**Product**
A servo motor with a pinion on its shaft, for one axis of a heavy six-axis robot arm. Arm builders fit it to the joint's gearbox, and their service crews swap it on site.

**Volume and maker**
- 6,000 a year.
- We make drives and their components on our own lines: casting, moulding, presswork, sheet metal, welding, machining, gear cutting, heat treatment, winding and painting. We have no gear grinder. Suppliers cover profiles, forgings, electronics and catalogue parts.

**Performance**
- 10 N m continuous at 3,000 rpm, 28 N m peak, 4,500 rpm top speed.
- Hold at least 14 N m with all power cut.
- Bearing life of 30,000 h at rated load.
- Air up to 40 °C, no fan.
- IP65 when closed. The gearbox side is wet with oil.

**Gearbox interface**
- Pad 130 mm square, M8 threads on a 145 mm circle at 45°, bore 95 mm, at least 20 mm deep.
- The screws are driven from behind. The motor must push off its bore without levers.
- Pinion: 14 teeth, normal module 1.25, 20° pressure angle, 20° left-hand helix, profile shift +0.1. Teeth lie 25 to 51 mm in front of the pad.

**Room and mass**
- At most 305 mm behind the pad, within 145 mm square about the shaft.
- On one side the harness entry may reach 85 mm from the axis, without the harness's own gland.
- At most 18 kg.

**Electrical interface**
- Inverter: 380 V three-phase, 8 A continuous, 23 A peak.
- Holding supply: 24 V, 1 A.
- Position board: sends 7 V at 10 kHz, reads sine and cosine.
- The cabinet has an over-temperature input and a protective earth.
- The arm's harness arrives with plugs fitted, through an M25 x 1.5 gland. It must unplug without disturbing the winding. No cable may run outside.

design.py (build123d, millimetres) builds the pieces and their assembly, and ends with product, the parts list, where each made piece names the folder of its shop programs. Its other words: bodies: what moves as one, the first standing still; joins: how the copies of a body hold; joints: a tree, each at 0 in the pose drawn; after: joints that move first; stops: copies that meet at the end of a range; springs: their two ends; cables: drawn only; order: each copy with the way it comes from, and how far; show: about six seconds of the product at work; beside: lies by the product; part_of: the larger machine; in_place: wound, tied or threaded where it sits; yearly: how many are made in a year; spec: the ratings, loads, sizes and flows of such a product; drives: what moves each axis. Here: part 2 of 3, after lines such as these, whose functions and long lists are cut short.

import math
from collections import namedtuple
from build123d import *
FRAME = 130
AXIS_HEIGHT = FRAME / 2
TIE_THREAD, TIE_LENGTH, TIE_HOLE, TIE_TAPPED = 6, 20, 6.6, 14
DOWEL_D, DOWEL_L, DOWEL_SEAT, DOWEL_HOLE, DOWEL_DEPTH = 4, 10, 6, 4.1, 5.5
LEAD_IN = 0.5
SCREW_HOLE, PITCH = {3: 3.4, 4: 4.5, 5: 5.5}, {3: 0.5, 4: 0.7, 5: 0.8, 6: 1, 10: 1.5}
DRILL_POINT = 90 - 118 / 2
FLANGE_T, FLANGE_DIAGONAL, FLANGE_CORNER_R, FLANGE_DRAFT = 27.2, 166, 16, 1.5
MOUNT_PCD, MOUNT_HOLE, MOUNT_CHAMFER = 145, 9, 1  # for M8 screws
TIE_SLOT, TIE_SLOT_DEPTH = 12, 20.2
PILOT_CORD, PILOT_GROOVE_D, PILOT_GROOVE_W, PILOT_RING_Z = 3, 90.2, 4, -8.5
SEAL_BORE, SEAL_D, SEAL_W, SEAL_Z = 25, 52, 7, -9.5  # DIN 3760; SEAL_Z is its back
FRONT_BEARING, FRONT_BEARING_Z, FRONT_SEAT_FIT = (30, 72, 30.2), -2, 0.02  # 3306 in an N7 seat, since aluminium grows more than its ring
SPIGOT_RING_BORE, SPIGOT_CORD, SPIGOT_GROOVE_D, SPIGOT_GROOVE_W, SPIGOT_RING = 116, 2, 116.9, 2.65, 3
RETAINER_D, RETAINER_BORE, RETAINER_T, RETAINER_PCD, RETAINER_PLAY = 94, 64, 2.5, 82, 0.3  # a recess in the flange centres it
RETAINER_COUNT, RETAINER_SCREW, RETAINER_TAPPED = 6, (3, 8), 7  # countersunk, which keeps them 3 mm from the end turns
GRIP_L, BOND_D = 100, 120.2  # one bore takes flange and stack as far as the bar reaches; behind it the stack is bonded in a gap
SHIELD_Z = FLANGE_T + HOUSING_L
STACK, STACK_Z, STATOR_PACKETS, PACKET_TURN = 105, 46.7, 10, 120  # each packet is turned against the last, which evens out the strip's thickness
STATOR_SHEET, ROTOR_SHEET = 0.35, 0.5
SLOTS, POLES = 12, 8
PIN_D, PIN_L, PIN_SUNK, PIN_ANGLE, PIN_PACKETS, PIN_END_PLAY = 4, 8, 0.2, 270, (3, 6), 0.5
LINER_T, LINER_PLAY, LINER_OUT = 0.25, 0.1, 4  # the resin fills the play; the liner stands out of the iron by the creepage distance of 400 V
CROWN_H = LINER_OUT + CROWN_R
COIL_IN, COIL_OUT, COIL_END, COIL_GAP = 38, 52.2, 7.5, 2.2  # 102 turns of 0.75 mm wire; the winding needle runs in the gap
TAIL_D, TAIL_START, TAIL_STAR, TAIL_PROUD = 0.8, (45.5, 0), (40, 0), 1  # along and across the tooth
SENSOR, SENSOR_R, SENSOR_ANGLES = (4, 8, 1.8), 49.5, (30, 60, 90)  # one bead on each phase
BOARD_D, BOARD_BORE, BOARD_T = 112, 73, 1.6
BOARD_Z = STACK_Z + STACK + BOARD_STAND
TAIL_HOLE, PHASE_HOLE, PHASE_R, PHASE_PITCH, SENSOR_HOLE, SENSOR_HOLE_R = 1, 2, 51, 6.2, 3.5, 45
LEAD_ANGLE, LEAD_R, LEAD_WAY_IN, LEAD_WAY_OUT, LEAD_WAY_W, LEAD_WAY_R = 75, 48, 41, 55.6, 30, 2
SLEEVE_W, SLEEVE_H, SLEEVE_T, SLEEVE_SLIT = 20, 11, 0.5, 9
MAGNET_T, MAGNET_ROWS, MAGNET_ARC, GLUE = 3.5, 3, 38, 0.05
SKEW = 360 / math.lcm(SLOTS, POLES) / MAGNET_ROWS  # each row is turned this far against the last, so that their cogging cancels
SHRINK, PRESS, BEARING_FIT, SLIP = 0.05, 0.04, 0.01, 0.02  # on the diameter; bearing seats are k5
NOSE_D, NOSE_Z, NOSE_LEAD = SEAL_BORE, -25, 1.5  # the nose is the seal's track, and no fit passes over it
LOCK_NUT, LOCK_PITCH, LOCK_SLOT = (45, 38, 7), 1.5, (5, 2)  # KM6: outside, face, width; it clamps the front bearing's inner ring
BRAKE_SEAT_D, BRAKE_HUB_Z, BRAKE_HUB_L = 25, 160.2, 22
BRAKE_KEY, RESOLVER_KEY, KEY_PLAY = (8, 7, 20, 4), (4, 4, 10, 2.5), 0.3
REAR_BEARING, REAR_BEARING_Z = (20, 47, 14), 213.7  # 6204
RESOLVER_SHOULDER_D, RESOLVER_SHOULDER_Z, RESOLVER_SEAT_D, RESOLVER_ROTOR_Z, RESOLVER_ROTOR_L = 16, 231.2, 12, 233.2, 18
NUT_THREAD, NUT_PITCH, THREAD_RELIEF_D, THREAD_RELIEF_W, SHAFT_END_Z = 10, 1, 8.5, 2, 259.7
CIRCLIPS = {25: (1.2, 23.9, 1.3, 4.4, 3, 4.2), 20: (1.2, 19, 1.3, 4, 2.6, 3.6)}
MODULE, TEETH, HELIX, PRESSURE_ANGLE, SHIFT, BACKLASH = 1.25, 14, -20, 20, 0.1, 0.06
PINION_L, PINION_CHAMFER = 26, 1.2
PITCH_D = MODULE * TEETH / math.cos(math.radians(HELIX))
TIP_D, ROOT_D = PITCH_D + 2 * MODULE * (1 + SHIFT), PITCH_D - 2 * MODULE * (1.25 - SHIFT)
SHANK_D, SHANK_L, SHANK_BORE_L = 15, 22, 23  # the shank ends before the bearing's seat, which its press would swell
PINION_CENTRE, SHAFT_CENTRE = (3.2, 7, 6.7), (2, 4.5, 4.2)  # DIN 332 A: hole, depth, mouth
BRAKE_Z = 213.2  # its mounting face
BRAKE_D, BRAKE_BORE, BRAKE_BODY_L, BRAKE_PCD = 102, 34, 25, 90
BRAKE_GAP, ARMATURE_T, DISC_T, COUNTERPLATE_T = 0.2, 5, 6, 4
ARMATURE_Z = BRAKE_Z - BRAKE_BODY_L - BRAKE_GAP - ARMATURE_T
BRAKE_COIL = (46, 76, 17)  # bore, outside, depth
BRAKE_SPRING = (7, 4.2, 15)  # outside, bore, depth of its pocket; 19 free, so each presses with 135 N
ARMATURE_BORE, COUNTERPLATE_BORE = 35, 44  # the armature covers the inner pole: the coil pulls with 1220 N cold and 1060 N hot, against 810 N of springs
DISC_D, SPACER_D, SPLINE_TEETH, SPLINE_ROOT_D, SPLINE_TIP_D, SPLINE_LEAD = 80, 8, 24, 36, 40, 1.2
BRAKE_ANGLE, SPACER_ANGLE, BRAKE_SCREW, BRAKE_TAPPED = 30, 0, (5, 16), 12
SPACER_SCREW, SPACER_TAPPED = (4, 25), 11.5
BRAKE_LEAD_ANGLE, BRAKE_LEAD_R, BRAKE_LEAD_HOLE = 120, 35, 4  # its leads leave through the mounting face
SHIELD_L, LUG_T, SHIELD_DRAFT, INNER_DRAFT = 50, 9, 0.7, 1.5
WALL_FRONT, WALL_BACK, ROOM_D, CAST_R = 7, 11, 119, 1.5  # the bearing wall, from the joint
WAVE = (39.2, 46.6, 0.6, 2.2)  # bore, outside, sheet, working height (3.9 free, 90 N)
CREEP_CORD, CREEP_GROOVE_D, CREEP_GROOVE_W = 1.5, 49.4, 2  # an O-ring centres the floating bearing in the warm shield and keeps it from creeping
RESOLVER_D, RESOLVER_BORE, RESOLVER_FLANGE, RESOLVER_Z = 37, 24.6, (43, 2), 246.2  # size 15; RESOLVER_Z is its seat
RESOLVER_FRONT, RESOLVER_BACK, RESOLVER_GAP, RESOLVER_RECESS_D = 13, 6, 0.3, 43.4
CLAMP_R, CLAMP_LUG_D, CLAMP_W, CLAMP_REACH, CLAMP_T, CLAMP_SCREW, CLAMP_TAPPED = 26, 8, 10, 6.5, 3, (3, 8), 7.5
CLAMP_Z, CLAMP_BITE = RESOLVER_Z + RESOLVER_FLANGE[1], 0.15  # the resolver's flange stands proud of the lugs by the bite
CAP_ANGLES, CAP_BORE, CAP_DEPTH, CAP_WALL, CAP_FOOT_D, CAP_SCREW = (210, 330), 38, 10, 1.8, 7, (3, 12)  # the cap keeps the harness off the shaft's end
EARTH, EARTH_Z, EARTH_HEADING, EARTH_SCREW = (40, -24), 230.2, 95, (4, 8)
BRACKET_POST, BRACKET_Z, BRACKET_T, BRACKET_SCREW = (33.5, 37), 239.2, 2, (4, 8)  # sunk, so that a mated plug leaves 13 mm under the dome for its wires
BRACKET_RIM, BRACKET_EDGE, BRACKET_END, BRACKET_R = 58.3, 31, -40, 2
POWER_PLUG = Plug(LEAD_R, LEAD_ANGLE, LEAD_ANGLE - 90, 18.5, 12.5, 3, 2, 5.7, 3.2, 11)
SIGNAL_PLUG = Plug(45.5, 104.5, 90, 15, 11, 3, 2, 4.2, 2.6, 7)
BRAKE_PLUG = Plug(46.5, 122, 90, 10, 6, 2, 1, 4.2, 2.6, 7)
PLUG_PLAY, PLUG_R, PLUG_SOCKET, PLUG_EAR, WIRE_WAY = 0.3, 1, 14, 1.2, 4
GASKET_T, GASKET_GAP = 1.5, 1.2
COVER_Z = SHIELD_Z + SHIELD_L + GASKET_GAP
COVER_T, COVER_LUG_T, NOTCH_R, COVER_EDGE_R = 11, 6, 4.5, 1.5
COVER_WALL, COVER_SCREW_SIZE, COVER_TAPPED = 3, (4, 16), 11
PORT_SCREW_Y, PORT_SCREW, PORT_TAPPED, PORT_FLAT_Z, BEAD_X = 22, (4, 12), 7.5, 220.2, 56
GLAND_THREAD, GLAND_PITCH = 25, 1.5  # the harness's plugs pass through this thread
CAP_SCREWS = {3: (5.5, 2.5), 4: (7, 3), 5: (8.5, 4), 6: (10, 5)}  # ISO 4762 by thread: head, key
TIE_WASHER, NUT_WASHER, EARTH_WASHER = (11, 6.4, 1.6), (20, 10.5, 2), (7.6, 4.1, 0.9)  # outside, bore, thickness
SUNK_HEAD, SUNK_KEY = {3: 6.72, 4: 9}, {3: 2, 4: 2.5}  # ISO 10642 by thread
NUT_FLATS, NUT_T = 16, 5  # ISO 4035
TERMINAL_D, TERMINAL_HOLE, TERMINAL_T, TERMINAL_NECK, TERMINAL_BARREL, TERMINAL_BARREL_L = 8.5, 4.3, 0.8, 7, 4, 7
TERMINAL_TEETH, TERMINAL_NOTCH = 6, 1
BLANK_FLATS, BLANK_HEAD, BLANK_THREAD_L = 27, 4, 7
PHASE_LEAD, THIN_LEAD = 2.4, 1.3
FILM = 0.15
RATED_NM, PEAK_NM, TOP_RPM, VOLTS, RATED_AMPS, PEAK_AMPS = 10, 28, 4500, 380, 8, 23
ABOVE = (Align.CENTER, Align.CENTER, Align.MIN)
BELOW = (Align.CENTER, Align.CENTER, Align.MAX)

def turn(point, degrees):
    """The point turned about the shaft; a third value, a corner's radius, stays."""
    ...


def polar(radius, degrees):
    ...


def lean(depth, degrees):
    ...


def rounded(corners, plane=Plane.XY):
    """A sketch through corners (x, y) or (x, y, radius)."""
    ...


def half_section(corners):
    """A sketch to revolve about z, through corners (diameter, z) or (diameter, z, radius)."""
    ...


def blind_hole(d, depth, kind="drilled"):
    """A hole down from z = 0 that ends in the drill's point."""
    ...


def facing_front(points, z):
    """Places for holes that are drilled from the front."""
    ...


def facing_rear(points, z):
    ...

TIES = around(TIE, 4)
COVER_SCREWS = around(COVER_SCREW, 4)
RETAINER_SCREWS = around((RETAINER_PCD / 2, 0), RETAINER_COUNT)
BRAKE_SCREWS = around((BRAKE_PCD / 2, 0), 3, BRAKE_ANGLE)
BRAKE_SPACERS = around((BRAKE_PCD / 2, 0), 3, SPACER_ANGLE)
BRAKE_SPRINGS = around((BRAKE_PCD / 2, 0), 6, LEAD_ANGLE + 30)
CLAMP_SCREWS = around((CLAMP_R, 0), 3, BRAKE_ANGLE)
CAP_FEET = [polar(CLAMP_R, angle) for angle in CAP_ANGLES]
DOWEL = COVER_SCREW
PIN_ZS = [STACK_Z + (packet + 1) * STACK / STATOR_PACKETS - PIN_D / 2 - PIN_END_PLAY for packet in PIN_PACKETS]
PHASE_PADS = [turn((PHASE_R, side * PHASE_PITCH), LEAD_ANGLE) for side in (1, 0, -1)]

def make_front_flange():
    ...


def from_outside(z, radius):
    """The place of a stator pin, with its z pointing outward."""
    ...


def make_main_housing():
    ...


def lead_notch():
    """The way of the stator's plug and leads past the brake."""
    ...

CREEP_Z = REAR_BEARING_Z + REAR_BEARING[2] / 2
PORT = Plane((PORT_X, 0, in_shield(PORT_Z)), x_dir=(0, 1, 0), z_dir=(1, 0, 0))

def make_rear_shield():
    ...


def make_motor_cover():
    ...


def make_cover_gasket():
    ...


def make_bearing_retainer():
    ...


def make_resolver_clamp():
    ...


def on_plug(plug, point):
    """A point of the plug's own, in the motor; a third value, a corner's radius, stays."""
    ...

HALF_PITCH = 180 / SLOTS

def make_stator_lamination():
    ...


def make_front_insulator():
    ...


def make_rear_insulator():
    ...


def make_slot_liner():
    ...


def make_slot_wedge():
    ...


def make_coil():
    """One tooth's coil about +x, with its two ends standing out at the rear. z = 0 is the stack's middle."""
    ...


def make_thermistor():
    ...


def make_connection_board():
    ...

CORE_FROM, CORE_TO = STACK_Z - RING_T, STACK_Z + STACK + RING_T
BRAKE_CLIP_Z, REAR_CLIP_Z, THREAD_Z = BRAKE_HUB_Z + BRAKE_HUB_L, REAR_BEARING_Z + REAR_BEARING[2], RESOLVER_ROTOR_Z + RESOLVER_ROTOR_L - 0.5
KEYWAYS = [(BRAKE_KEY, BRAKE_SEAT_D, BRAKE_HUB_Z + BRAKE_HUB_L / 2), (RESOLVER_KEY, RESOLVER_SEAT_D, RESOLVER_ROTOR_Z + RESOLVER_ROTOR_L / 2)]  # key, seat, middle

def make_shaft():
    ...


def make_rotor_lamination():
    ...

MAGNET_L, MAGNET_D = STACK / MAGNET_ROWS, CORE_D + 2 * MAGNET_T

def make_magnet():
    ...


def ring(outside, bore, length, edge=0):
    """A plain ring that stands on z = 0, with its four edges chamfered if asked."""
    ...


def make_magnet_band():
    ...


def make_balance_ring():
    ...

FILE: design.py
def pinion_section():
    """The teeth's outline across the shaft: involutes of the transverse pressure angle, with a tooth on +x."""
    alpha = math.atan(math.tan(math.radians(PRESSURE_ANGLE)) / math.cos(math.radians(HELIX)))
    base = PITCH_D / 2 * math.cos(alpha)
    involute = lambda radius: math.sqrt(radius**2 - base**2) / base - math.acos(base / radius)
    half = (math.pi / 2 + 2 * SHIFT * math.tan(math.radians(PRESSURE_ANGLE))) / TEETH - BACKLASH / PITCH_D + involute(PITCH_D / 2)
    radii = [base + (TIP_D / 2 - base) * (k / 5) ** 1.5 for k in range(6)]
    flank = [(ROOT_D / 2, math.degrees(half) + 1.2), *[(r, math.degrees(half - involute(r))) for r in radii]]
    with BuildSketch() as section:
        with BuildLine():
            for k in range(TEETH):
                middle, step = 360 * k / TEETH, 360 / TEETH
                up, down = [polar(r, middle - a) for r, a in flank], [polar(r, middle + a) for r, a in flank[::-1]]
                Spline(*up)
                ThreePointArc(up[-1], polar(TIP_D / 2, middle), down[0])
                Spline(*down)
                ThreePointArc(down[-1], polar(ROOT_D / 2, middle + step / 2), polar(ROOT_D / 2, middle + step - flank[0][1]))
        make_face()
    return section.sketch


def pinion_blank():
    """Corners of the pinion's turned outline. z = 0 is the shoulder that bears on the shaft's nose."""
    shank = SHANK_D + PRESS
    return [(TIP_D - 2 * PINION_CHAMFER, -PINION_L), (TIP_D, PINION_CHAMFER - PINION_L), (TIP_D, -LEAD_IN), (TIP_D - 2 * LEAD_IN, 0),
            (shank, 0), (shank, SHANK_L - 1.5), (shank - 1, SHANK_L)]


def centre_hole(d, depth, mouth):
    """A 60 degree centre hole down from z = 0."""
    with BuildPart() as hole:
        revolve(half_section([(0, 0), (mouth, 0), (d, -lean((mouth - d) / 2, 60)), (d, -depth), (0, -depth - lean(d / 2, DRILL_POINT))]), Axis.Z)
    return hole.part


def make_pinion():
    twist = math.degrees(lean(PINION_L, HELIX) / (PITCH_D / 2))
    with BuildPart() as pinion:
        with Locations((0, 0, -PINION_L)):
            add(Solid.extrude_linear_with_rotation(pinion_section().face(), (0, 0, 0), (0, 0, PINION_L), twist))
        for z, way, size in ((-PINION_L, 1, PINION_CHAMFER), (0, -1, LEAD_IN)):  # the teeth's ends are chamfered
            revolve(half_section([(TIP_D - 2 * size - 2, z - way), (TIP_D + 2, z - way), (TIP_D + 2, z + way * (size + 1))]), Axis.Z, mode=Mode.SUBTRACT)
        revolve(half_section([(0, 0), *pinion_blank()[4:], (0, SHANK_L)]), Axis.Z)
        with Locations(*facing_front([(0, 0)], -PINION_L)):
            add(centre_hole(*PINION_CENTRE), mode=Mode.SUBTRACT)
    return pinion.part


# ======== Holding brake: one bought unit

BRAKE_COIL_Z = 0.5  # the coil lies this far under the pole faces


def make_brake_body():
    """The magnet body; z = 0 is its pole face. The spacers' screws go in from the front, the fixing screws from behind."""
    bore, outside, depth = BRAKE_COIL
    with BuildPart() as body:
        add(ring(BRAKE_D, BRAKE_BORE, BRAKE_BODY_L, LEAD_IN))
        add(ring(outside, bore, depth), mode=Mode.SUBTRACT)
        with Locations(*BRAKE_SPRINGS):
            Cylinder(BRAKE_SPRING[0] / 2 + 0.2, BRAKE_SPRING[2], align=ABOVE, mode=Mode.SUBTRACT)
        with Locations(*facing_rear(BRAKE_SCREWS, BRAKE_BODY_L)):
            add(blind_hole(BRAKE_SCREW[0], BRAKE_TAPPED, "tapped"), mode=Mode.SUBTRACT)
        with Locations(*facing_front(BRAKE_SPACERS, 0)):
            add(blind_hole(SPACER_SCREW[0], SPACER_TAPPED, "tapped"), mode=Mode.SUBTRACT)
        with Locations((*polar(BRAKE_LEAD_R, BRAKE_LEAD_ANGLE), depth)):
            Cylinder(BRAKE_LEAD_HOLE / 2, BRAKE_BODY_L, align=ABOVE, mode=Mode.SUBTRACT)
        extrude(lead_notch(), amount=BRAKE_BODY_L, dir=(0, 0, 1), mode=Mode.SUBTRACT)
    return body.part


def make_brake_coil():
    bore, outside, depth = BRAKE_COIL
    return ring(outside - 2 * GLUE, bore + 2 * GLUE, depth - BRAKE_COIL_Z, LEAD_IN)


def make_brake_spring():
    return ring(*BRAKE_SPRING[:2], BRAKE_SPRING[2] + BRAKE_GAP)


def make_brake_armature():
    with BuildPart() as armature:
        add(ring(BRAKE_D - 1, ARMATURE_BORE, ARMATURE_T))
        with BuildSketch():
            with PolarLocations(BRAKE_PCD / 2 + SPACER_D / 2, 3, SPACER_ANGLE):  # it slides on the spacers
                SlotCenterToCenter(SPACER_D, SPACER_D + 0.1)
            add(lead_notch())
        extrude(amount=ARMATURE_T, mode=Mode.SUBTRACT)
    return armature.part


SPACER_L = DISC_T + ARMATURE_T + BRAKE_GAP


def make_brake_spacer():
    return ring(SPACER_D, SPACER_SCREW[0] + 0.3, SPACER_L)


def make_brake_counterplate():
    """Its screws are countersunk, which keeps them clear of the connection board."""
    with BuildPart() as plate:
        with BuildSketch():
            Circle(DISC_D / 2 + 1)
            with PolarLocations(BRAKE_PCD / 2 - SPACER_D / 2, 3, SPACER_ANGLE):
                SlotCenterToCenter(SPACER_D, SPACER_D + 4)
            Circle(COUNTERPLATE_BORE / 2, mode=Mode.SUBTRACT)
        extrude(amount=COUNTERPLATE_T)
        with Locations(*facing_front(BRAKE_SPACERS, 0)):
            CounterSinkHole(SCREW_HOLE[SPACER_SCREW[0]] / 2, SUNK_HEAD[SPACER_SCREW[0]] / 2, counter_sink_angle=90)
    return plate.part


def spline(play=0):
    """The hub's teeth, on which the friction disc slides."""
    root, tip, step = SPLINE_ROOT_D / 2 + play, SPLINE_TIP_D / 2 + play, 360 / SPLINE_TEETH
    tooth = [polar(root, -step / 3), polar(tip, -step / 6), polar(tip, step / 6), polar(root, step / 3)]
    return rounded([turn(p, k * step) for k in range(SPLINE_TEETH) for p in tooth])


def make_brake_disc():
    with BuildPart() as disc:
        Cylinder(DISC_D / 2, DISC_T, align=ABOVE)
        extrude(spline(0.1), amount=DISC_T, mode=Mode.SUBTRACT)
    return disc.part


def hub_keyway(key, bore, length):
    """The keyway through a hub that stands on z = 0, toward +x."""
    width, height, _, depth = key
    with BuildPart() as keyway:
        Box(bore / 2 + height - depth + KEY_PLAY, width + SLIP, length, align=(Align.MIN, Align.CENTER, Align.MIN))
    return keyway.part


def make_brake_hub():
    lead = [(SPLINE_TIP_D - 4 * SPLINE_LEAD, BRAKE_HUB_L), (SPLINE_TIP_D + 4 * SPLINE_LEAD, BRAKE_HUB_L - 2 * SPLINE_LEAD), (SPLINE_TIP_D + 4 * SPLINE_LEAD, BRAKE_HUB_L)]
    with BuildPart() as hub:
        Cylinder(SPLINE_ROOT_D / 2 - 0.5, BRAKE_HUB_L, align=ABOVE)
        extrude(Pos(0, 0, BRAKE_HUB_L) * spline(), amount=-DISC_T - 2)
        revolve(half_section(lead), Axis.Z, mode=Mode.SUBTRACT)  # it leads the teeth into the disc
        Hole(BRAKE_SEAT_D / 2)
        Cone(BRAKE_SEAT_D / 2 + LEAD_IN, BRAKE_SEAT_D / 2, LEAD_IN, align=ABOVE, mode=Mode.SUBTRACT)
        add(hub_keyway(BRAKE_KEY, BRAKE_SEAT_D, BRAKE_HUB_L), mode=Mode.SUBTRACT)
    return hub.part


# ======== Resolver, plugs and other bought units


def make_resolver_stator():
    """z = 0 is the face of its flange that lies on the shield."""
    flange, thick = RESOLVER_FLANGE
    with BuildPart() as stator:
        revolve(half_section([(RESOLVER_BORE, -RESOLVER_FRONT), (RESOLVER_D - 2 * LEAD_IN, -RESOLVER_FRONT), (RESOLVER_D, LEAD_IN - RESOLVER_FRONT), (RESOLVER_D, 0), (flange, 0),
                              (flange, thick), (RESOLVER_D, thick), (RESOLVER_D, RESOLVER_BACK), (RESOLVER_BORE, RESOLVER_BACK)]), Axis.Z)
    return stator.part


def make_resolver_rotor():
    with BuildPart() as rotor:
        add(ring(RESOLVER_BORE - 2 * RESOLVER_GAP, RESOLVER_SEAT_D, RESOLVER_ROTOR_L, LEAD_IN))
        add(hub_keyway(RESOLVER_KEY, RESOLVER_SEAT_D, RESOLVER_ROTOR_L), mode=Mode.SUBTRACT)
    return rotor.part


def plug_ways(plug):
    """The contacts' places about the plug's middle, numbered along each row from the top."""
    return [((i - (plug.columns - 1) / 2) * plug.pitch, ((plug.rows - 1) / 2 - j) * plug.pitch) for j in range(plug.rows) for i in range(plug.columns)]


def panel_plug(plug):
    """A keyed panel socket that enters the bracket from its leads' side. Two ears lie on the bracket at z = 0, and two sprung arms catch behind it; these are drawn as solid barbs"""
    half, catch, floor = plug.width / 2, BRACKET_T + 0.05, BRACKET_T + 2
    with BuildPart() as housing:
        with BuildSketch(Plane.XY.offset(-plug.length)):
            RectangleRounded(plug.width, plug.height, PLUG_R)
        extrude(amount=plug.length + BRACKET_T + PLUG_SOCKET)
        Box(plug.width + 2 * PLUG_EAR, plug.height - 3 * PLUG_R, PLUG_EAR, align=BELOW)
        with BuildSketch(Plane.XZ):
            for side in (-1, 1):
                Polygon(*[(side * x, z) for x, z in ((half, catch), (half + 0.6, catch), (half, catch + 4))][::side], align=None)
        extrude(amount=plug.height / 4, both=True)
        with BuildSketch(Plane.XY.offset(floor)):  # the socket, with its key
            RectangleRounded(plug.width - 2, plug.height - 2, PLUG_R / 2)
            with Locations((plug.pitch / 2 * (plug.columns % 2), plug.height / 2 - 1)):
                Rectangle(1.2, 2, mode=Mode.SUBTRACT)
        extrude(amount=PLUG_SOCKET, mode=Mode.SUBTRACT)
        with Locations(*facing_rear(plug_ways(plug), floor)):
            Cylinder(plug.hole / 3, PLUG_SOCKET - 5, align=ABOVE)
        with Locations(*facing_rear(plug_ways(plug), -plug.length)):
            Cylinder(plug.hole / 2, WIRE_WAY, align=ABOVE, mode=Mode.SUBTRACT)
    return housing.part


def hexagon(flats, z, height):
    """A hexagon with its corners turned off."""
    corner = flats / math.cos(math.radians(30))
    edge = lean((corner - flats) / 2, 30)
    with BuildPart() as nut:
        revolve(half_section([(0, z), (flats, z), (corner, z + edge), (corner, z + height - edge), (flats, z + height), (0, z + height)]), Axis.Z)
        with BuildSketch(Plane.XY.offset(z)):
            RegularPolygon(flats / 2, 6, major_radius=False)
        extrude(amount=height, mode=Mode.INTERSECT)
    return nut.part


def make_blanking_plug():
    """It shuts the gland cover until the gland of the arm's harness takes its place."""
    with BuildPart() as plug:
        revolve(half_section([(0, -BLANK_THREAD_L), (GLAND_THREAD - 1.4, -BLANK_THREAD_L), (GLAND_THREAD, 0.7 - BLANK_THREAD_L), (GLAND_THREAD, 0), (0, 0)]), Axis.Z)
        add(hexagon(BLANK_FLATS, 0, BLANK_HEAD))
    return plug.part


SLEEVE_L = BRACKET_Z - POWER_PLUG.length - BOARD_Z - BOARD_T


def make_lead_sleeve():
    """Round sleeving, flattened and stiffened by the resin; it keeps the leads off the brake's disc. The earth lead leaves through the slit at its top."""
    with BuildPart() as sleeve:
        with BuildSketch():
            SlotOverall(SLEEVE_W, SLEEVE_H)
            SlotOverall(SLEEVE_W - 2 * SLEEVE_T, SLEEVE_H - 2 * SLEEVE_T, mode=Mode.SUBTRACT)
        extrude(amount=SLEEVE_L)
        with Locations((SLEEVE_T, 0, SLEEVE_L)):
            Box(SLEEVE_W, SLEEVE_H, SLEEVE_SLIT, align=(Align.MIN, Align.MAX, Align.MAX), mode=Mode.SUBTRACT)
    return sleeve.part


def make_ring_terminal():
    with BuildPart() as terminal:
        with BuildSketch():
            Circle(TERMINAL_D / 2)
            Rectangle(TERMINAL_NECK + 1, TERMINAL_BARREL - 0.6, align=(Align.MIN, Align.CENTER))
            Circle(TERMINAL_HOLE / 2, mode=Mode.SUBTRACT)
            with PolarLocations(TERMINAL_HOLE / 2, TERMINAL_TEETH):  # the teeth between these notches bite through the post's oxide
                Rectangle(2 * TERMINAL_NOTCH, TERMINAL_NOTCH, mode=Mode.SUBTRACT)
        extrude(amount=TERMINAL_T)
        with BuildSketch(Plane.YZ.offset(TERMINAL_NECK)):
            with Locations((0, TERMINAL_BARREL / 2)):
                Circle(TERMINAL_BARREL / 2)
                Circle(TERMINAL_BARREL / 2 - TERMINAL_T, mode=Mode.SUBTRACT)
        extrude(amount=TERMINAL_BARREL_L)
    return terminal.part


def label(length, width, _):
    with BuildPart() as film:
        with BuildSketch():
            RectangleRounded(length, width, 1)
        extrude(amount=FILM)
    return film.part


# ======== Standard parts


def cap_screw(d, length):
    head, key = CAP_SCREWS[d]
    tip = 0.12 * min(d, 5)
    with BuildPart() as screw:
        revolve(half_section([(0, -length), (d - 2 * tip, -length), (d, tip - length), (d, 0), (head, 0), (head, 0.9 * d), (head - 0.2 * d, d), (0, d)]), Axis.Z)
        with BuildSketch(Plane.XY.offset(d)):
            RegularPolygon(key / 2, 6, major_radius=False)
        extrude(amount=-0.55 * d, mode=Mode.SUBTRACT)
    return screw.part


def sunk_screw(d, length):
    head, tip = SUNK_HEAD[d], 0.12 * d
    with BuildPart() as screw:
        revolve(half_section([(0, -length), (d - 2 * tip, -length), (d, tip - length), (d, (d - head) / 2), (head, 0), (0, 0)]), Axis.Z)
        with BuildSketch():
            RegularPolygon(SUNK_KEY[d] / 2, 6, major_radius=False)
        extrude(amount=-0.4 * d, mode=Mode.SUBTRACT)
    return screw.part


def make_resolver_nut():
    with BuildPart() as nut:
        add(hexagon(NUT_FLATS, 0, NUT_T))
        Hole(NUT_THREAD / 2)
    return nut.part


def make_bearing_nut():
    """z = 0 is the face that bears on the inner ring."""
    (outside, face, width), bore = LOCK_NUT, FRONT_BEARING[0]
    with BuildPart() as nut:
        revolve(half_section([(bore, 0), (face, 0), (outside, lean((outside - face) / 2, 30)), (outside, width), (bore, width)]), Axis.Z)
        with PolarLocations(outside / 2, 4):
            Box(2 * LOCK_SLOT[1], LOCK_SLOT[0], width, align=ABOVE, mode=Mode.SUBTRACT)
    return nut.part


def dowel_pin(d, length):
    with BuildPart() as dowel:
        Cylinder(d / 2 + BEARING_FIT / 2, length, align=ABOVE)
        chamfer(dowel.edges().filter_by(GeomType.CIRCLE), d / 10)
    return dowel.part


def bearing_rings(bore, outside, width):
    """The inner ring, and the outer ring with its balls and shields."""
    race = bore + 0.32 * (outside - bore)
    with BuildPart() as outer:
        add(ring(outside, race + 0.2, width, 0.3))
        for z in (0, width - 0.4):  # the shields lie behind the ring's faces
            with Locations((0, 0, z)):
                Cylinder((outside - race + bore) / 2, 0.4, align=ABOVE, mode=Mode.SUBTRACT)
    return ring(race, bore, width, 0.3), outer.part


def o_ring(bore, cord):
    with BuildPart() as seal:
        Torus((bore + cord) / 2, cord / 2)
    return seal.part


def make_shaft_seal():
    """z = 0 is its back; the sprung lip and the open side face the gearbox's oil at +z, the dust lip the motor."""
    r, h, w = SEAL_BORE / 2, (SEAL_D - SEAL_BORE) / 2, SEAL_W
    case = [(0.93, 0), (1, 0.1), (1, 0.9), (0.93, 1), (0.82, 1), (0.78, 0.95), (0.78, 0.28)]
    lips = [(0.3, 0.28), (0.25, 0.42), (0.3, 0.56), (0.42, 0.66), (0.36, 0.8), (0.36, 0.88), (0.3, 0.95), (0.23, 0.95), (0, 0.72), (0.2, 0.28), (0.2, 0.18), (0, 0.1), (0, 0.04), (0.22, 0)]
    with BuildPart() as seal:
        revolve(rounded([(r + a * h, b * w) for a, b in case] + [(r + a * w, b * w) for a, b in lips], Plane.XZ), Axis.Z)
    return seal.part


def circlip(shaft):
    thick, groove, _, lug, wide, gap = CIRCLIPS[shaft]
    inner, across = groove / 2, gap / 2 + 2
    with BuildPart() as clip:
        with BuildSketch():
            with Locations((0, 0.2 * wide)):
                Circle(inner + 0.8 * wide)
            with Locations((-across, -0.6 * inner), (across, -0.6 * inner)):
                Rectangle(4, inner + lug, align=(Align.CENTER, Align.MAX))
            Circle(inner + lug, mode=Mode.INTERSECT)
            Circle(inner, mode=Mode.SUBTRACT)
            Rectangle(gap, inner + 2 * lug, align=(Align.CENTER, Align.MAX), mode=Mode.SUBTRACT)
            with Locations(*[(side * across, -math.sqrt((inner + lug - 2) ** 2 - across**2)) for side in (-1, 1)]):
                Circle(1, mode=Mode.SUBTRACT)  # for the pliers
        extrude(amount=thick)
    return clip.part


def make_wave_spring():
    bore, outside, sheet, height = WAVE
    wave = (height - sheet) / 2
    rims = [Edge.make_spline([(*polar(d / 2, a), wave + wave * math.cos(math.radians(3 * a))) for a in range(0, 360, 10)], periodic=True) for d in (bore, outside)]
    with BuildPart() as spring:
        extrude(Face.make_surface_from_curves(*rims), amount=sheet, dir=(0, 0, 1))
    return spring.part


def parallel_key(width, height, length, _):
    with BuildPart() as key:
        with BuildSketch():
            SlotOverall(length, width)
        extrude(amount=height)
        chamfer(key.edges().group_by(Axis.Z)[0] + key.edges().group_by(Axis.Z)[-1], 0.2)
    return key.part


def at(z, xy=(0, 0), angle=0, flip=False):
    """A place in the motor: z along the shaft, xy across it, turned about its own axis; flip points the piece's z to the front."""
    return Plane.YZ.location * Pos(xy[0], xy[1] + AXIS_HEIGHT, z) * Rot(0, 0, angle) * Rot(180 * flip, 0, 0)


def on_port(out, along=0):
    """A place on the gland cover's seat: out from its face, and along it upward."""
    return at(SHIELD_Z) * PORT.location * Pos(along, 0, out)


def in_keyway(key, seat, z):
    return at(z, (seat / 2 - key[3], 0)) * Rot(0, 90, 0)


def in_bracket(plug):
    return at(BRACKET_Z, on_plug(plug, (0, 0)), plug.turn)


def spot(z, xy):
    """The point of the product that lies z along the shaft and xy across it."""
    return [z, xy[0], xy[1] + AXIS_HEIGHT]


def way(z, xy=(0, 0)):
    return [z, *xy]


def copies(name, count):
    return [f"{name}-{k + 1}" for k in range(count)]


def put(*names, side, travel):
    return {"put": list(names), "from": side, "travel": travel}


def stacking(name, sheets, count):
    """Sheets are laid up in packets, and the packets make the stack."""
    size = len(sheets) // count
    packets = {f"{name} packet {k + 1}": sheets[k * size:(k + 1) * size] for k in range(count)}
    piles = {**packets, name: [f"@{packet}" for packet in packets]}
    return [{"group": pile, "steps": [{"put": [first]}, *[put(layer, side=REAR, travel=1) for layer in others]]} for pile, (first, *others) in piles.items()]


def with_washer(screw, washer, side):
    """A screw comes with its washer captive under the head."""
    return {"group": f"{screw} with washer", "steps": [{"put": [screw]}, put(washer, side=side, travel=25)]}


def skew(row):
    return (row - (MAGNET_ROWS - 1) / 2) * SKEW


def chain(names, kind):
    return [[a, b, kind] for a, b in zip(names, names[1:])]


def tapped(d, xy, start, end):
    return {"male": False, "d": d, "pitch": PITCH[d], "from": [*xy, start], "to": [*xy, end]}


FRONT, REAR, UP, FAR = [-1, 0, 0], [1, 0, 0], [0, 0, 1], [0, 1, 0]
POLE_FACE_Z = BRAKE_Z - BRAKE_BODY_L
DISC_Z = ARMATURE_Z - DISC_T
COUNTERPLATE_Z = DISC_Z - COUNTERPLATE_T
RETAINER_Z = FRONT_BEARING_Z + FRONT_BEARING[2]
NUT_Z = RESOLVER_ROTOR_Z + RESOLVER_ROTOR_L + NUT_WASHER[2]
SENSOR_Z = STACK_Z + STACK + CROWN_H + COIL_END
STATOR_SHEETS, ROTOR_SHEETS = copies("Stator lamination", round(STACK / STATOR_SHEET)), copies("Rotor lamination", round(STACK / ROTOR_SHEET))
COILS, LINERS, MAGNETS = copies("Coil", SLOTS), copies("Slot liner", SLOTS), copies("Magnet", POLES * MAGNET_ROWS)
WEDGES, SENSORS, STATOR_PINS = copies("Slot wedge", SLOTS), copies("Thermistor", len(SENSOR_ANGLES)), copies("Stator pin", len(PIN_ZS))
GRIPPED = round((FLANGE_T + GRIP_L - STACK_Z) / STATOR_SHEET)  # sheets in the shrink seat
FLANGE_SCREWS = copies("Flange screw", 4)
BRAKE_SPRING_NAMES, SPACERS, SPACER_SCREWS = copies("Brake spring", len(BRAKE_SPRINGS)), copies("Brake spacer", 3), copies("Brake spacer screw", 3)


def lead(d, finish, *stations):
    """A lead through stations (z, xy) or (z, xy, heading); it heads toward the rear where no heading is given."""
    return {"d": d, "finish": finish, "through": [["frame", spot(*s[:2]), s[2] if len(s) > 2 else REAR] for s in stations]}


def to_plug(plug, pin):
    """The last stations of a lead: straight into the plug, as far as the contact's crimp."""
    place, front = on_plug(plug, plug_ways(plug)[pin - 1]), BRACKET_Z - plug.length
    return [(front, place), (front + WIRE_WAY, place)]


def phase_lead(pin, finish):
    return lead(PHASE_LEAD, finish, (BOARD_Z + BOARD_T, PHASE_PADS[pin - 1]), *to_plug(POWER_PLUG, pin))


def bead_end(bead, side, out):
    """Where a lead meets a thermistor: at its end toward rising angles (side 1) or the other, heading out of it (1) or into it."""
    angle = SENSOR_ANGLES[bead]
    return (SENSOR_Z + SENSOR[2] / 2, turn((SENSOR_R, side * SENSOR[1] / 2), angle), way(0, polar(side * out, angle + 90)))


def thermistor_leads():
    """The three beads lie in series between pins 4 and 5. The long link runs round the far ends and inside the coils' star ends."""
    first, middle, last = SENSOR_ANGLES
    z, inside, turning = SENSOR_Z + SENSOR[2] / 2, TAIL_STAR[0] - THIN_LEAD - 1, 15
    through = lambda side: (BOARD_Z + BOARD_T, turn((SENSOR_HOLE_R, side * THIN_LEAD * 0.6), LEAD_ANGLE))
    link = [(z, polar((SENSOR_R + inside) / 2, first - turning), way(0, polar(-1, first - turning))), *[(z, polar(inside, angle), way(0, polar(1, angle + 90))) for angle in SENSOR_ANGLES],
            (z, polar((SENSOR_R + inside) / 2, last + turning), way(0, polar(1, last + turning)))]
    runs = [[bead_end(2, -1, 1), through(1), *to_plug(POWER_PLUG, 4)], [bead_end(1, 1, 1), through(-1), *to_plug(POWER_PLUG, 5)],
            [bead_end(0, 1, 1), bead_end(1, -1, -1)], [bead_end(0, -1, 1), *link, bead_end(2, 1, -1)]]
    return [lead(THIN_LEAD, "white plastic", *run) for run in runs]


def brake_lead(pin, finish):
    place = polar(BRAKE_LEAD_R + (pin - 1.5) * (THIN_LEAD + 0.2), BRAKE_LEAD_ANGLE)
    return lead(THIN_LEAD, finish, (POLE_FACE_Z + BRAKE_COIL[2], place), (BRAKE_Z, place), *to_plug(BRAKE_PLUG, pin))

def earth_lead(pin):
    """From its terminal along the shield's floor, under the harness's way and between the clamp's lug and the brake's screw."""
    barrel = [e + v for e, v in zip(EARTH, polar(TERMINAL_NECK + TERMINAL_BARREL_L - 2, EARTH_HEADING))]
    floor, r = SHIELD_Z + WALL_BACK + PHASE_LEAD / 2 + 0.5, CLAMP_R + CLAMP_LUG_D + 2
    return lead(PHASE_LEAD, "#7fae2a plastic", (EARTH_Z + TERMINAL_BARREL / 2, barrel, way(0, polar(1, EARTH_HEADING))),
                (floor, polar(r, BRAKE_ANGLE), way(0, polar(1, BRAKE_ANGLE + 90))), (floor, polar(r + 6, LEAD_ANGLE - 17), way(0, polar(1, LEAD_ANGLE + 40))), *to_plug(POWER_PLUG, pin))


def resolver_lead(k, finish):
    """It leaves the resolver between the two upper clamps, away from the harness's window, and loops under the bracket to the signal plug, where each pair has a column."""
    angle, pin = 85 + 5 * k, 1 + k // 2 + SIGNAL_PLUG.columns * (1 - k % 2)
    down = polar((BRACKET_EDGE - THIN_LEAD) / math.sin(math.radians(angle)), angle)
    end = to_plug(SIGNAL_PLUG, pin)
    across = [b - a for a, b in zip(down, end[0][1])]
    bottom = (end[0][0] - math.hypot(*across) / 2, [a + d / 2 for a, d in zip(down, across)], way(0, across))
    return lead(THIN_LEAD, finish, (RESOLVER_Z + RESOLVER_BACK - 2, polar(RESOLVER_D / 2, angle), way(0, polar(1, angle))), (BRACKET_Z + BRACKET_T, down, FRONT), (end[0][0], down, FRONT), bottom, *end)


def made(folder, material, finish, **more):
    return {"folder": folder, "material": material, "finish": finish, **more}


def bought(name, material, finish, grams, **more):
    return {"bought": name, "material": material, "finish": finish, "grams": grams, **more}


def screws(size, finish="zinc steel", standard="ISO4762"):
    return {"bought": f"{standard} M{size[0]}x{size[1]}", "finish": finish}


WHITE = "#d6d9d5 paint"
BRAKE = "spring-applied holding brake 102 mm, 16 N m, 24 V 20.8 W, bore 25"
RESOLVER = "brushless resolver size 15, one speed, 7 V 10 kHz, bore 12"
BEARING_3306 = "double-row angular contact ball bearing 3306-2Z C3, 30 x 72 x 30.2, 41 kN"
BEARING_6204 = "ball bearing 6204-2Z C3, 20 x 47 x 14, 13.5 kN"

product = {
    "name": "Robot axis servo motor with brake, resolver and helical pinion",
    "yearly": 6000,
    "part_of": "six-axis industrial robot arm",
    "beside": ["Heat label liner-1", "Heat label-1", "Flash label-1"],
    "pieces": {
        "Front flange": made("front_flange", "aluminium A356", "aluminium"),
        "Main housing": made("main_housing", "aluminium 6063-T6", WHITE),
        "Rear shield": made("rear_shield", "aluminium A356", WHITE),
        "Motor cover": made("motor_cover", "aluminium A380", WHITE),
        "Gland cover": made("gland_cover", "aluminium A380", WHITE),
        "Cover gasket": made("cover_gasket", "rubber NBR", "#c4c7c3 rubber"),
        "Gland gasket": made("gland_gasket", "rubber NBR", "#c4c7c3 rubber"),
        "Bearing retainer": made("bearing_retainer", "structural steel S355", "zinc steel"),
        "Resolver clamp": made("resolver_clamp", "structural steel S355", "zinc steel"),
        "Resolver cap": made("resolver_cap", "PBT-GF30 V0", "black plastic"),
        "Plug bracket": made("plug_bracket", "structural steel S355", "zinc steel"),
        "Stator lamination": made("stator_lamination", "electrical steel M270-35A", "steel"),
        "Front insulator": made("front_insulator", "PBT-GF30 V0", "#e3dcc4 plastic"),
        "Rear insulator": made("rear_insulator", "PBT-GF30 V0", "#e3dcc4 plastic"),
        "Slot liner": made("slot_liner", "PET", "#efe9d8 plastic", flexible=True),
        "Slot wedge": made("slot_wedge", "PBT-GF30 V0", "#e3dcc4 plastic"),
        "Connection board": made("connection_board", "FR4", "green"),
        "Shaft": made("shaft", "alloy steel 42CrMo4", "steel"),
        "Pinion": made("pinion", "case-hardening steel 16MnCr5", "dark steel"),
        "Rotor lamination": made("rotor_lamination", "electrical steel M400-50A", "steel"),
        "Balance ring": made("balance_ring", "brass C360", "brass"),
        "Coil": bought("enamelled copper winding wire 0.75 mm, class H, 102 turns", "copper", "copper", 110),
        "Thermistor": bought("PTC thermistor 130 C, one bead of a triplet to DIN 44082", "ceramic in a sleeve", "black plastic", 0.15),
        "Magnet": bought("neodymium arc magnet N42UH, 68 x 61 x 35, 38 degrees", "neodymium", "nickel", 19.5),
        "Magnet band": bought("glass-fibre epoxy banding tape 0.2 mm, two layers", "glass fibre", "#b9b078 plastic", 17),
        "Brake body": bought(BRAKE, "mild steel S235", "zinc steel", 935, threads=[
            *[tapped(BRAKE_SCREW[0], p, BRAKE_BODY_L, BRAKE_BODY_L - BRAKE_TAPPED) for p in BRAKE_SCREWS], *[tapped(SPACER_SCREW[0], p, 0, SPACER_TAPPED) for p in BRAKE_SPACERS]]),
        "Brake coil": bought(BRAKE, "copper, potted", "copper", 330),
        "Brake spring": bought(BRAKE, "spring steel", "bright steel", 2),
        "Brake armature": bought(BRAKE, "mild steel S235", "grey steel", 255),
        "Brake disc": bought(BRAKE, "friction lining", "black", 50),
        "Brake counterplate": bought(BRAKE, "mild steel S235", "zinc steel", 125),
        "Brake spacer": bought(BRAKE, "steel C45", "blackened steel", 3),
        "Brake spacer screw": screws(SPACER_SCREW, standard="ISO10642"),
        "Brake hub": bought(BRAKE, "steel C45", "blackened steel", 95),
        "Resolver stator": bought(RESOLVER, "laminated steel and copper", "steel", 95),
        "Resolver rotor": bought(RESOLVER, "laminated steel and copper", "copper", 45),
        "Front bearing inner": bought(BEARING_3306, "bearing steel 100Cr6", "bright steel", 160),
        "Front bearing outer": bought(BEARING_3306, "bearing steel 100Cr6", "bright steel", 370),
        "Rear bearing inner": bought(BEARING_6204, "bearing steel 100Cr6", "bright steel", 32),
        "Rear bearing outer": bought(BEARING_6204, "bearing steel 100Cr6", "bright steel", 78),
        "Wave spring": bought("wave spring washer for bearing 6204, 46.6 x 39.2 x 0.6, 90 N", "spring steel", "bright steel", 2.3, flexible=True),
        "Shaft seal": bought("rotary shaft seal 25 x 52 x 7, type AS, FKM", "rubber FKM", "#4a2c22 rubber", 22),
        "Pilot O-ring": {"bought": "ORING 90x3", "material": "rubber NBR", "finish": "black rubber"},
        "Spigot O-ring": {"bought": f"ORING {SPIGOT_RING_BORE}x{SPIGOT_CORD}", "material": "rubber NBR", "finish": "black rubber"},
        "Bearing O-ring": {"bought": f"ORING {REAR_BEARING[1]}x{CREEP_CORD}", "material": "rubber FKM", "finish": "black rubber"},
        "Bearing nut": bought("slotted bearing nut KM6, DIN 981, M30 x 1.5", "steel C45", "bright steel", 43,
                              threads=[{"male": False, "d": FRONT_BEARING[0], "pitch": LOCK_PITCH, "from": [0, 0, 0], "to": [0, 0, LOCK_NUT[2]]}]),
        "Hub circlip": bought("shaft circlip DIN 471 25 x 1.2, groove 23.9 x 1.3", "spring steel", "blackened spring steel", 1.9),
        "Rear circlip": bought("shaft circlip DIN 471 20 x 1.2, groove 19 x 1.3", "spring steel", "blackened spring steel", 1.3),
        "Key": bought("parallel key DIN6885 A 8 x 7 x 20, steel C45", "steel C45", "bright steel", 8),
        "Resolver key": bought("parallel key DIN6885 A 4 x 4 x 10, steel C45", "steel C45", "bright steel", 1.15),
        "Resolver washer": {"bought": "ISO7089 M10"},
        "Resolver nut": {"bought": "ISO4035 M10x1"},
        "Dowel": {"bought": f"ISO2338 {DOWEL_D}x{DOWEL_L}"},
        "Stator pin": {"bought": f"ISO2338 {PIN_D}x{PIN_L}", "finish": WHITE},
        "Flange screw": screws((TIE_THREAD, TIE_LENGTH)),
        "Flange washer": bought("captive washer ISO 7092 M6, 6.4 x 11 x 1.6", "steel", "zinc steel", 0.8),
        "Shield screw": screws((TIE_THREAD, TIE_LENGTH), WHITE),
        "Cover screw": screws(COVER_SCREW_SIZE, WHITE),
        "Gland cover screw": screws(PORT_SCREW, WHITE),
        "Retainer screw": screws(RETAINER_SCREW, standard="ISO10642"),
        "Brake screw": screws(BRAKE_SCREW),
        "Clamp screw": screws(CLAMP_SCREW),
        "Cap screw": screws(CAP_SCREW),
        "Bracket screw": screws(BRACKET_SCREW),
        "Earth screw": screws(EARTH_SCREW),
        "Earth washer": bought("captive spring washer DIN 127 B M4, 4.1 x 7.6 x 0.9", "spring steel", "zinc steel", 0.2),
        "Earth terminal": bought("toothed crimp ring terminal M4, bare, 1.5-2.5 mm2", "bronze, tinned", "tin", 0.8),
        "Lead sleeve": bought("braided glass sleeving 16 x 0.5, class F, 60 long", "glass fibre", "#a8502e plastic", 2.2),
        "Power plug": bought("keyed panel plug, 6 ways, 5.7 pitch, 600 V 25 A, high-current crimp contacts", "PA6 V0", "white plastic", 9),
        "Signal plug": bought("keyed panel plug, 6 ways, 4.2 pitch, 250 V 5 A, gold crimp contacts", "PA6 V0", "white plastic", 4),
        "Brake plug": bought("keyed panel plug, 2 ways, 4.2 pitch, 250 V 5 A, crimp contacts", "PA6 V0", "white plastic", 1.5),
        "Blanking plug": bought("hexagon blanking plug M25 x 1.5 with O-ring, IP68", "brass", "nickel-plated", 42,
                              threads=[{"male": True, "d": GLAND_THREAD, "pitch": GLAND_PITCH, "from": [0, 0, 0], "to": [0, 0, -BLANK_THREAD_L]}]),
        "Type label": bought("self-adhesive polyester label 52 x 33", "PET", "white plastic", 0.3),
        "Serial label": bought("self-adhesive polyester label 45 x 32", "PET", "white plastic", 0.3),
        "Heat label": bought("self-adhesive warning label 61 x 37", "PET", "#d8bc08 plastic", 0.4),
        "Heat label liner": bought("release liner 75 x 38 of the warning label", "PET", "#e4e4e6 plastic", 0.4),
        "Flash label": bought("self-adhesive warning label 24 x 21", "PET", "#e6bc12 plastic", 0.1),
    },
    "bodies": {
        "frame": ["Front flange-1"],
        "rotor": ["Shaft-1", "Pinion-1", *ROTOR_SHEETS, *MAGNETS, "Magnet band-1", *copies("Balance ring", 2), "Front bearing inner-1", "Rear bearing inner-1", "Bearing nut-1", "Hub circlip-1",
                  "Rear circlip-1", "Key-1", "Brake hub-1", "Brake disc-1", "Resolver key-1", "Resolver rotor-1", "Resolver washer-1", "Resolver nut-1"],
        "armature": ["Brake armature-1"],
    },
    # Both nuts and every screw but the earth's are set with thread locker, and the stator's pins with sealant, which no join says
    "joins": [
        # The sheets carry a bonding varnish and are baked into stacks, which are shrunk in and on.
        *chain(STATOR_SHEETS, "glue"), *chain(ROTOR_SHEETS, "glue"),
        *[[sheet, "Main housing-1", "press" if k < GRIPPED else "glue"] for k, sheet in enumerate(STATOR_SHEETS)], *[[sheet, "Shaft-1", "press"] for sheet in ROTOR_SHEETS],
        # The impregnating resin bonds sheets, insulators, liners, coils, wedges, thermistors and sleeve wherever they touch; one face of each is listed
        ["Front insulator-1", STATOR_SHEETS[0], "glue"], ["Rear insulator-1", STATOR_SHEETS[-1], "glue"],
        *[[liner, coil, "glue"] for liner, coil in zip(LINERS, COILS)], *[[coil, "Rear insulator-1", "glue"] for coil in COILS],
        *[[wedge, coil, "glue"] for wedge, coil in zip(WEDGES, COILS)], ["Lead sleeve-1", "Connection board-1", "glue"],
        *[[sensor, COILS[angle * SLOTS // 360], "glue"] for sensor, angle in zip(SENSORS, SENSOR_ANGLES)], *[[coil, "Connection board-1", "solder"] for coil in COILS],
        *[[magnet, ROTOR_SHEETS[(2 * (k // POLES) + 1) * len(ROTOR_SHEETS) // (2 * MAGNET_ROWS)], "glue"] for k, magnet in enumerate(MAGNETS)], *[["Magnet band-1", magnet, "glue"] for magnet in MAGNETS],
        *[[name, "Shaft-1", "press"] for name in ("Pinion-1", *copies("Balance ring", 2), "Front bearing inner-1", "Rear bearing inner-1")],
        *[[name, "Shaft-1", "snap"] for name in ("Hub circlip-1", "Rear circlip-1")],
        *[[name, "Main housing-1", "press"] for name in copies("Dowel", 2) + STATOR_PINS], ["Shaft seal-1", "Front flange-1", "press"], ["Front bearing outer-1", "Front flange-1", "press"],
        *[[name, "Plug bracket-1", "snap"] for name in ("Power plug-1", "Signal plug-1", "Brake plug-1")],
        ["Type label-1", "Main housing-1", "glue"], ["Serial label-1", "Main housing-1", "glue"], ["Heat label-1", "Heat label liner-1", "glue"],
    ],
    "joints": [
        {"name": "brake", "type": "slide", "on": "frame", "moves": "armature", "at": spot(ARMATURE_Z, (0, 0)), "axis": REAR, "range": [0, BRAKE_GAP]},
        {"name": "shaft", "type": "hinge", "on": "frame", "moves": "rotor", "at": spot(0, (0, 0)), "axis": REAR, "after": {"brake": BRAKE_GAP}},
    ],
    "stops": [{"joint": "brake", "at": 0, "between": ["Brake armature-1", "Brake disc-1"]}, {"joint": "brake", "at": BRAKE_GAP, "between": ["Brake armature-1", "Brake body-1"]}],
    "springs": [{"copy": name, "from": ["frame", spot(POLE_FACE_Z + BRAKE_SPRING[2], p)], "to": ["armature", spot(POLE_FACE_Z - BRAKE_GAP, p)]} for name, p in zip(BRAKE_SPRING_NAMES, BRAKE_SPRINGS)],
    "drives": [{"joint": "shaft", "by": ["Coil-1", "Magnet-1"], "rated": RATED_NM, "peak": PEAK_NM, "speed": TOP_RPM * 6, "brake": True}],
    # Supplies, all from the robot's cabinet through the arm's harness, which ends at the three plugs:
    #   inverter with its fuses, 380 V three-phase, 8 A rated and 23 A peak: power plug 1, 2, 3, by three 1.5 mm2 leads to the board and its twelve coils in star
    #   thermistor input, 2.5 V, 2 mA: power plug 4 and 5, by two leads to the three PTC beads in series on the end winding
    #   protective earth: power plug 6, by a 1.5 mm2 lead to its own screw on a bare, machined post of the rear shield
    #   brake output, 24 V DC, 0.87 A: brake plug 1 (plus) and 2 (minus), by two 0.5 mm2 leads to the brake's coil
    #   measuring board, 7 V 10 kHz, 50 mA: signal plug, by six leads to the resolver (excitation, sine, cosine)
    # The cabinet's stop circuit cuts inverter and brake output, and the springs close the brake.
    "cables": [
        phase_lead(1, "red plastic"), phase_lead(2, "white plastic"), phase_lead(3, "black plastic"), *thermistor_leads(), earth_lead(6),
        brake_lead(1, "red plastic"), brake_lead(2, "blue plastic"),
        # The resolver's leads are twisted in pairs, and drawn side by side
        *[resolver_lead(k, f"{colour} plastic") for k, colour in enumerate(("red", "white", "yellow", "blue", "black", "green"))],
    ],
    "order": [
        *stacking("stator stack", STATOR_SHEETS, STATOR_PACKETS), *stacking("rotor core", ROTOR_SHEETS, MAGNET_ROWS),
        *[with_washer(screw, washer, REAR) for screw, washer in zip(FLANGE_SCREWS, copies("Flange washer", 4))], with_washer("Earth screw-1", "Earth washer-1", FRONT),
        {"group": "stator", "steps": [
            {"put": ["@stator stack"]}, put("Front insulator-1", side=FRONT, travel=10), put(*LINERS, side=REAR, travel=115), put("Rear insulator-1", side=REAR, travel=10),
            {"put": COILS, "in_place": "wound"}, put(*WEDGES, side=FRONT, travel=130), put(*SENSORS, side=REAR, travel=15), put("Connection board-1", side=REAR, travel=10),
            put("Lead sleeve-1", side=REAR, travel=10), put("Power plug-1", side=REAR, travel=10)]},
        {"group": "brake", "steps": [  # it is bought as one unit; these are its maker's steps
            {"put": ["Brake body-1"]}, put("Brake coil-1", side=FRONT, travel=25), put(*BRAKE_SPRING_NAMES, side=FRONT, travel=25), put(*SPACERS, side=FRONT, travel=10),
            put("Brake armature-1", side=FRONT, travel=20), put("Brake disc-1", side=FRONT, travel=15), put("Brake counterplate-1", side=FRONT, travel=10), put(*SPACER_SCREWS, side=FRONT, travel=35)]},
        {"group": "flange", "steps": [  # the bearing drops into the warmed flange
            {"put": ["Front flange-1"]}, put("Front bearing inner-1", "Front bearing outer-1", side=REAR, travel=45), put("Bearing retainer-1", side=REAR, travel=15),
            put(*copies("Retainer screw", RETAINER_COUNT), side=REAR, travel=20), put("Spigot O-ring-1", side=REAR, travel=10)]},
        {"group": "rotor", "steps": [
            {"put": ["Shaft-1"]}, put("Pinion-1", side=FRONT, travel=40), put("Balance ring-1", side=REAR, travel=230), put("@rotor core", side=REAR, travel=225),
            *[put(magnet, side=way(0, polar(1, 360 * k / POLES + skew(k // POLES))), travel=10) for k, magnet in enumerate(MAGNETS)],
            put("Balance ring-2", side=REAR, travel=130), {"put": ["Magnet band-1"], "in_place": "wound"},
            put("Key-1", "Resolver key-1", side=FAR, travel=35), put("Brake hub-1", side=REAR, travel=105), put("Hub circlip-1", side=REAR, travel=85),
            # A tube through the seal's bore presses on the inner ring.
            put("@flange", side=FRONT, travel=95), put("Bearing nut-1", side=FRONT, travel=55), put("Shaft seal-1", side=FRONT, travel=50)]},
        {"group": "shield", "steps": [  # the brake's springs keep its disc as a mandrel has centred and clocked it
            {"put": ["Rear shield-1"]}, put("Spigot O-ring-2", side=FRONT, travel=15), put("Bearing O-ring-1", side=FRONT, travel=25), put("Wave spring-1", side=FRONT, travel=30),
            put("Rear bearing inner-1", "Rear bearing outer-1", side=FRONT, travel=30), put("@brake", side=FRONT, travel=20), put(*copies("Brake screw", 3), side=REAR, travel=60)]},
        {"group": "bracket", "steps": [{"put": ["Plug bracket-1"]}, put("Signal plug-1", "Brake plug-1", side=FRONT, travel=20)]},
        {"group": "housing", "steps": [  # the pins go in while it is hot, and so clock the stack
            {"put": ["Main housing-1"]}, put("@stator", side=FRONT, travel=235), put(*STATOR_PINS, side=way(0, polar(1, PIN_ANGLE)), travel=15),
            put("Dowel-1", side=FRONT, travel=15), put("Dowel-2", side=REAR, travel=15)]},
        # The rotor is the base: it stands upright with the pinion's end on the anvil, and the nest guides the flange's pilot but leaves its face free.
        {"put": ["@rotor"]}, put("@housing", side=REAR, travel=255), *[put(f"@{screw} with washer", side=FRONT, travel=100) for screw in FLANGE_SCREWS],
        # The shield comes over the power plug with its brake and bearing; a tube through the resolver's bore presses on the inner ring, and the shaft takes the force to the anvil.
        put("@shield", side=REAR, travel=95), put(*copies("Shield screw", 4), side=REAR, travel=70), put("Rear circlip-1", side=REAR, travel=45),
        put("Resolver rotor-1", side=REAR, travel=45), put("Resolver washer-1", side=REAR, travel=25), put("Resolver nut-1", side=REAR, travel=25), put("Resolver stator-1", side=REAR, travel=45),
        # The closed brake holds the shaft against the nut. The resolver is then turned to the winding's zero and clamped.
        put(*copies("Resolver clamp", 3), side=REAR, travel=30), put(*copies("Clamp screw", 3), side=REAR, travel=35),
        put("Resolver cap-1", side=REAR, travel=20), put(*copies("Cap screw", len(CAP_FEET)), side=REAR, travel=30),
        put("Earth terminal-1", side=REAR, travel=40), put("@Earth screw-1 with washer", side=REAR, travel=45),
        put("@bracket", side=REAR, travel=35), put(*copies("Bracket screw", 2), side=REAR, travel=35),
        put("Gland gasket-1", side=FAR, travel=10), put("Gland cover-1", side=FAR, travel=10), put(*copies("Gland cover screw", 2), side=FAR, travel=20), put("Blanking plug-1", side=FAR, travel=15),
        put("Cover gasket-1", side=REAR, travel=20), put("Motor cover-1", side=REAR, travel=20), put(*copies("Cover screw", 4), side=REAR, travel=45),
        put("Type label-1", "Serial label-1", side=UP, travel=10), put("Pilot O-ring-1", side=FRONT, travel=50),
        put("Heat label liner-1", "Flash label-1", side=UP, travel=10), put("Heat label-1", side=UP, travel=10),
    ],
    "show": [{"move": {"brake": BRAKE_GAP}, "seconds": 0.4}, {"move": {"shaft": 720}, "seconds": 2.4}, {"move": {"shaft": -180}, "seconds": 2.2}, {"move": {"shaft": 0}, "seconds": 0.8},
             {"move": {"brake": 0}, "seconds": 0.4}],
    "spec": {"grams": 16600, "volts": VOLTS, "watts": 3100, "ip": 65, "mates": [["Front flange-1", f"PCD {MOUNT_PCD}"]],
             "loads": [{"joint": "shaft", "newton_metres": PEAK_NM}, {"on": "Pinion-1", "newtons": 3200, "way": [0, 0, -1], "at": spot(NOSE_Z - PINION_L / 2, (0, 0))}]},
}

if __name__ == "__main__":
    front_inner, front_outer = bearing_rings(*FRONT_BEARING)
    rear_inner, rear_outer = bearing_rings(*REAR_BEARING)
    stator_sheet, rotor_sheet, coil, liner, magnet = make_stator_lamination(), make_rotor_lamination(), make_coil(), make_slot_liner(), make_magnet()
    tie_screw, spigot_ring, dowel, balance_ring = cap_screw(TIE_THREAD, TIE_LENGTH), o_ring(SPIGOT_RING_BORE, SPIGOT_CORD), dowel_pin(DOWEL_D, DOWEL_L), make_balance_ring()
    wedge, step, packet = make_slot_wedge(), 360 / SLOTS, len(STATOR_SHEETS) // STATOR_PACKETS
    assembly = Compound(children=[
        at(0) * make_front_flange(),  # Front flange-1
        at(FLANGE_T) * make_main_housing(),  # Main housing-1
        at(SHIELD_Z) * make_rear_shield(),  # Rear shield-1
        at(COVER_Z - (GASKET_T + GASKET_GAP) / 2) * make_cover_gasket(),  # Cover gasket-1
        at(COVER_Z) * make_motor_cover(),  # Motor cover-1
        at(FLANGE_T + DOWEL_SEAT - DOWEL_L, DOWEL) * dowel,  # Dowel-1
        at(SHIELD_Z - DOWEL_SEAT, DOWEL) * dowel,  # Dowel-2
        *[at(TIE_SLOT_DEPTH, p, flip=True) * ring(*TIE_WASHER) for p in TIES],  # Flange washer
        *[at(TIE_SLOT_DEPTH - TIE_WASHER[2], p, flip=True) * tie_screw for p in TIES],  # Flange screw
        *[at(SHIELD_Z + LUG_T, p) * tie_screw for p in TIES],  # Shield screw
        *[at(COVER_Z + COVER_LUG_T, p) * cap_screw(*COVER_SCREW_SIZE) for p in COVER_SCREWS],  # Cover screw
        at(PILOT_RING_Z) * o_ring(PILOT_GROOVE_D - 0.2, PILOT_CORD),  # Pilot O-ring-1
        at(FLANGE_T + SPIGOT_RING) * spigot_ring,  # Spigot O-ring-1
        at(SHIELD_Z - SPIGOT_RING) * spigot_ring,  # Spigot O-ring-2
        at(SEAL_Z, flip=True) * make_shaft_seal(),  # Shaft seal-1
        at(FRONT_BEARING_Z) * front_inner,  # Front bearing inner-1
        at(FRONT_BEARING_Z) * front_outer,  # Front bearing outer-1
        at(FRONT_BEARING_Z, flip=True) * make_bearing_nut(),  # Bearing nut-1
        at(RETAINER_Z) * make_bearing_retainer(),  # Bearing retainer-1
        *[at(RETAINER_Z + RETAINER_T, p) * sunk_screw(*RETAINER_SCREW) for p in RETAINER_SCREWS],  # Retainer screw
        *[at(STACK_Z + k * STATOR_SHEET, angle=k // packet * PACKET_TURN) * stator_sheet for k in range(len(STATOR_SHEETS))],  # Stator lamination
        *[at(0) * from_outside(z, FRAME / 2 - PIN_SUNK - PIN_L) * dowel_pin(PIN_D, PIN_L) for z in PIN_ZS],  # Stator pin
        at(STACK_Z, flip=True) * make_front_insulator(),  # Front insulator-1
        at(STACK_Z + STACK) * make_rear_insulator(),  # Rear insulator-1
        *[at(STACK_Z - LINER_OUT, angle=k * step + HALF_PITCH) * liner for k in range(SLOTS)],  # Slot liner
        *[at(STACK_Z - LINER_OUT, angle=k * step + HALF_PITCH) * wedge for k in range(SLOTS)],  # Slot wedge
        *[at(STACK_Z + STACK / 2, angle=k * step) * coil for k in range(SLOTS)],  # Coil
        *[at(SENSOR_Z, polar(SENSOR_R, angle), angle) * make_thermistor() for angle in SENSOR_ANGLES],  # Thermistor
        at(BOARD_Z) * make_connection_board(),  # Connection board-1
        at(0) * make_shaft(),  # Shaft-1
        at(NOSE_Z) * make_pinion(),  # Pinion-1
        at(CORE_FROM) * balance_ring,  # Balance ring-1
        at(STACK_Z + STACK) * balance_ring,  # Balance ring-2
        *[at(STACK_Z + k * ROTOR_SHEET, angle=skew(k * MAGNET_ROWS // len(ROTOR_SHEETS))) * rotor_sheet for k in range(len(ROTOR_SHEETS))],  # Rotor lamination
        *[at(STACK_Z + row * MAGNET_L, angle=k * 360 / POLES + skew(row)) * magnet for row in range(MAGNET_ROWS) for k in range(POLES)],  # Magnet
        at(STACK_Z) * make_magnet_band(),  # Magnet band-1
        in_keyway(*KEYWAYS[0]) * parallel_key(*BRAKE_KEY),  # Key-1
        in_keyway(*KEYWAYS[1]) * parallel_key(*RESOLVER_KEY),  # Resolver key-1
        at(BRAKE_HUB_Z) * make_brake_hub(),  # Brake hub-1
        at(BRAKE_CLIP_Z) * circlip(BRAKE_SEAT_D),  # Hub circlip-1
        at(POLE_FACE_Z) * make_brake_body(),  # Brake body-1
        at(POLE_FACE_Z + BRAKE_COIL_Z) * make_brake_coil(),  # Brake coil-1
        *[at(POLE_FACE_Z - BRAKE_GAP, p) * make_brake_spring() for p in BRAKE_SPRINGS],  # Brake spring
        at(ARMATURE_Z) * make_brake_armature(),  # Brake armature-1
        at(DISC_Z) * make_brake_disc(),  # Brake disc-1
        at(COUNTERPLATE_Z) * make_brake_counterplate(),  # Brake counterplate-1
        *[at(DISC_Z, p) * make_brake_spacer() for p in BRAKE_SPACERS],  # Brake spacer
        *[at(COUNTERPLATE_Z, p, flip=True) * sunk_screw(*SPACER_SCREW) for p in BRAKE_SPACERS],  # Brake spacer screw
        *[at(SHIELD_Z + WALL_BACK, p) * cap_screw(*BRAKE_SCREW) for p in BRAKE_SCREWS],  # Brake screw
        at(REAR_BEARING_Z) * rear_inner,  # Rear bearing inner-1
        at(REAR_BEARING_Z) * rear_outer,  # Rear bearing outer-1
        at(CREEP_Z) * o_ring(REAR_BEARING[1], CREEP_CORD),  # Bearing O-ring-1
        at(REAR_CLIP_Z) * circlip(REAR_BEARING[0]),  # Rear circlip-1
        at(REAR_CLIP_Z) * make_wave_spring(),  # Wave spring-1
        at(RESOLVER_Z) * make_resolver_stator(),  # Resolver stator-1
        at(RESOLVER_ROTOR_Z) * make_resolver_rotor(),  # Resolver rotor-1
        at(NUT_Z - NUT_WASHER[2]) * ring(*NUT_WASHER),  # Resolver washer-1
        at(NUT_Z) * make_resolver_nut(),  # Resolver nut-1
        *[at(CLAMP_Z, p, BRAKE_ANGLE + 120 * k) * make_resolver_clamp() for k, p in enumerate(CLAMP_SCREWS)],  # Resolver clamp
        *[at(CLAMP_Z + CLAMP_T, p) * cap_screw(*CLAMP_SCREW) for p in CLAMP_SCREWS],  # Clamp screw
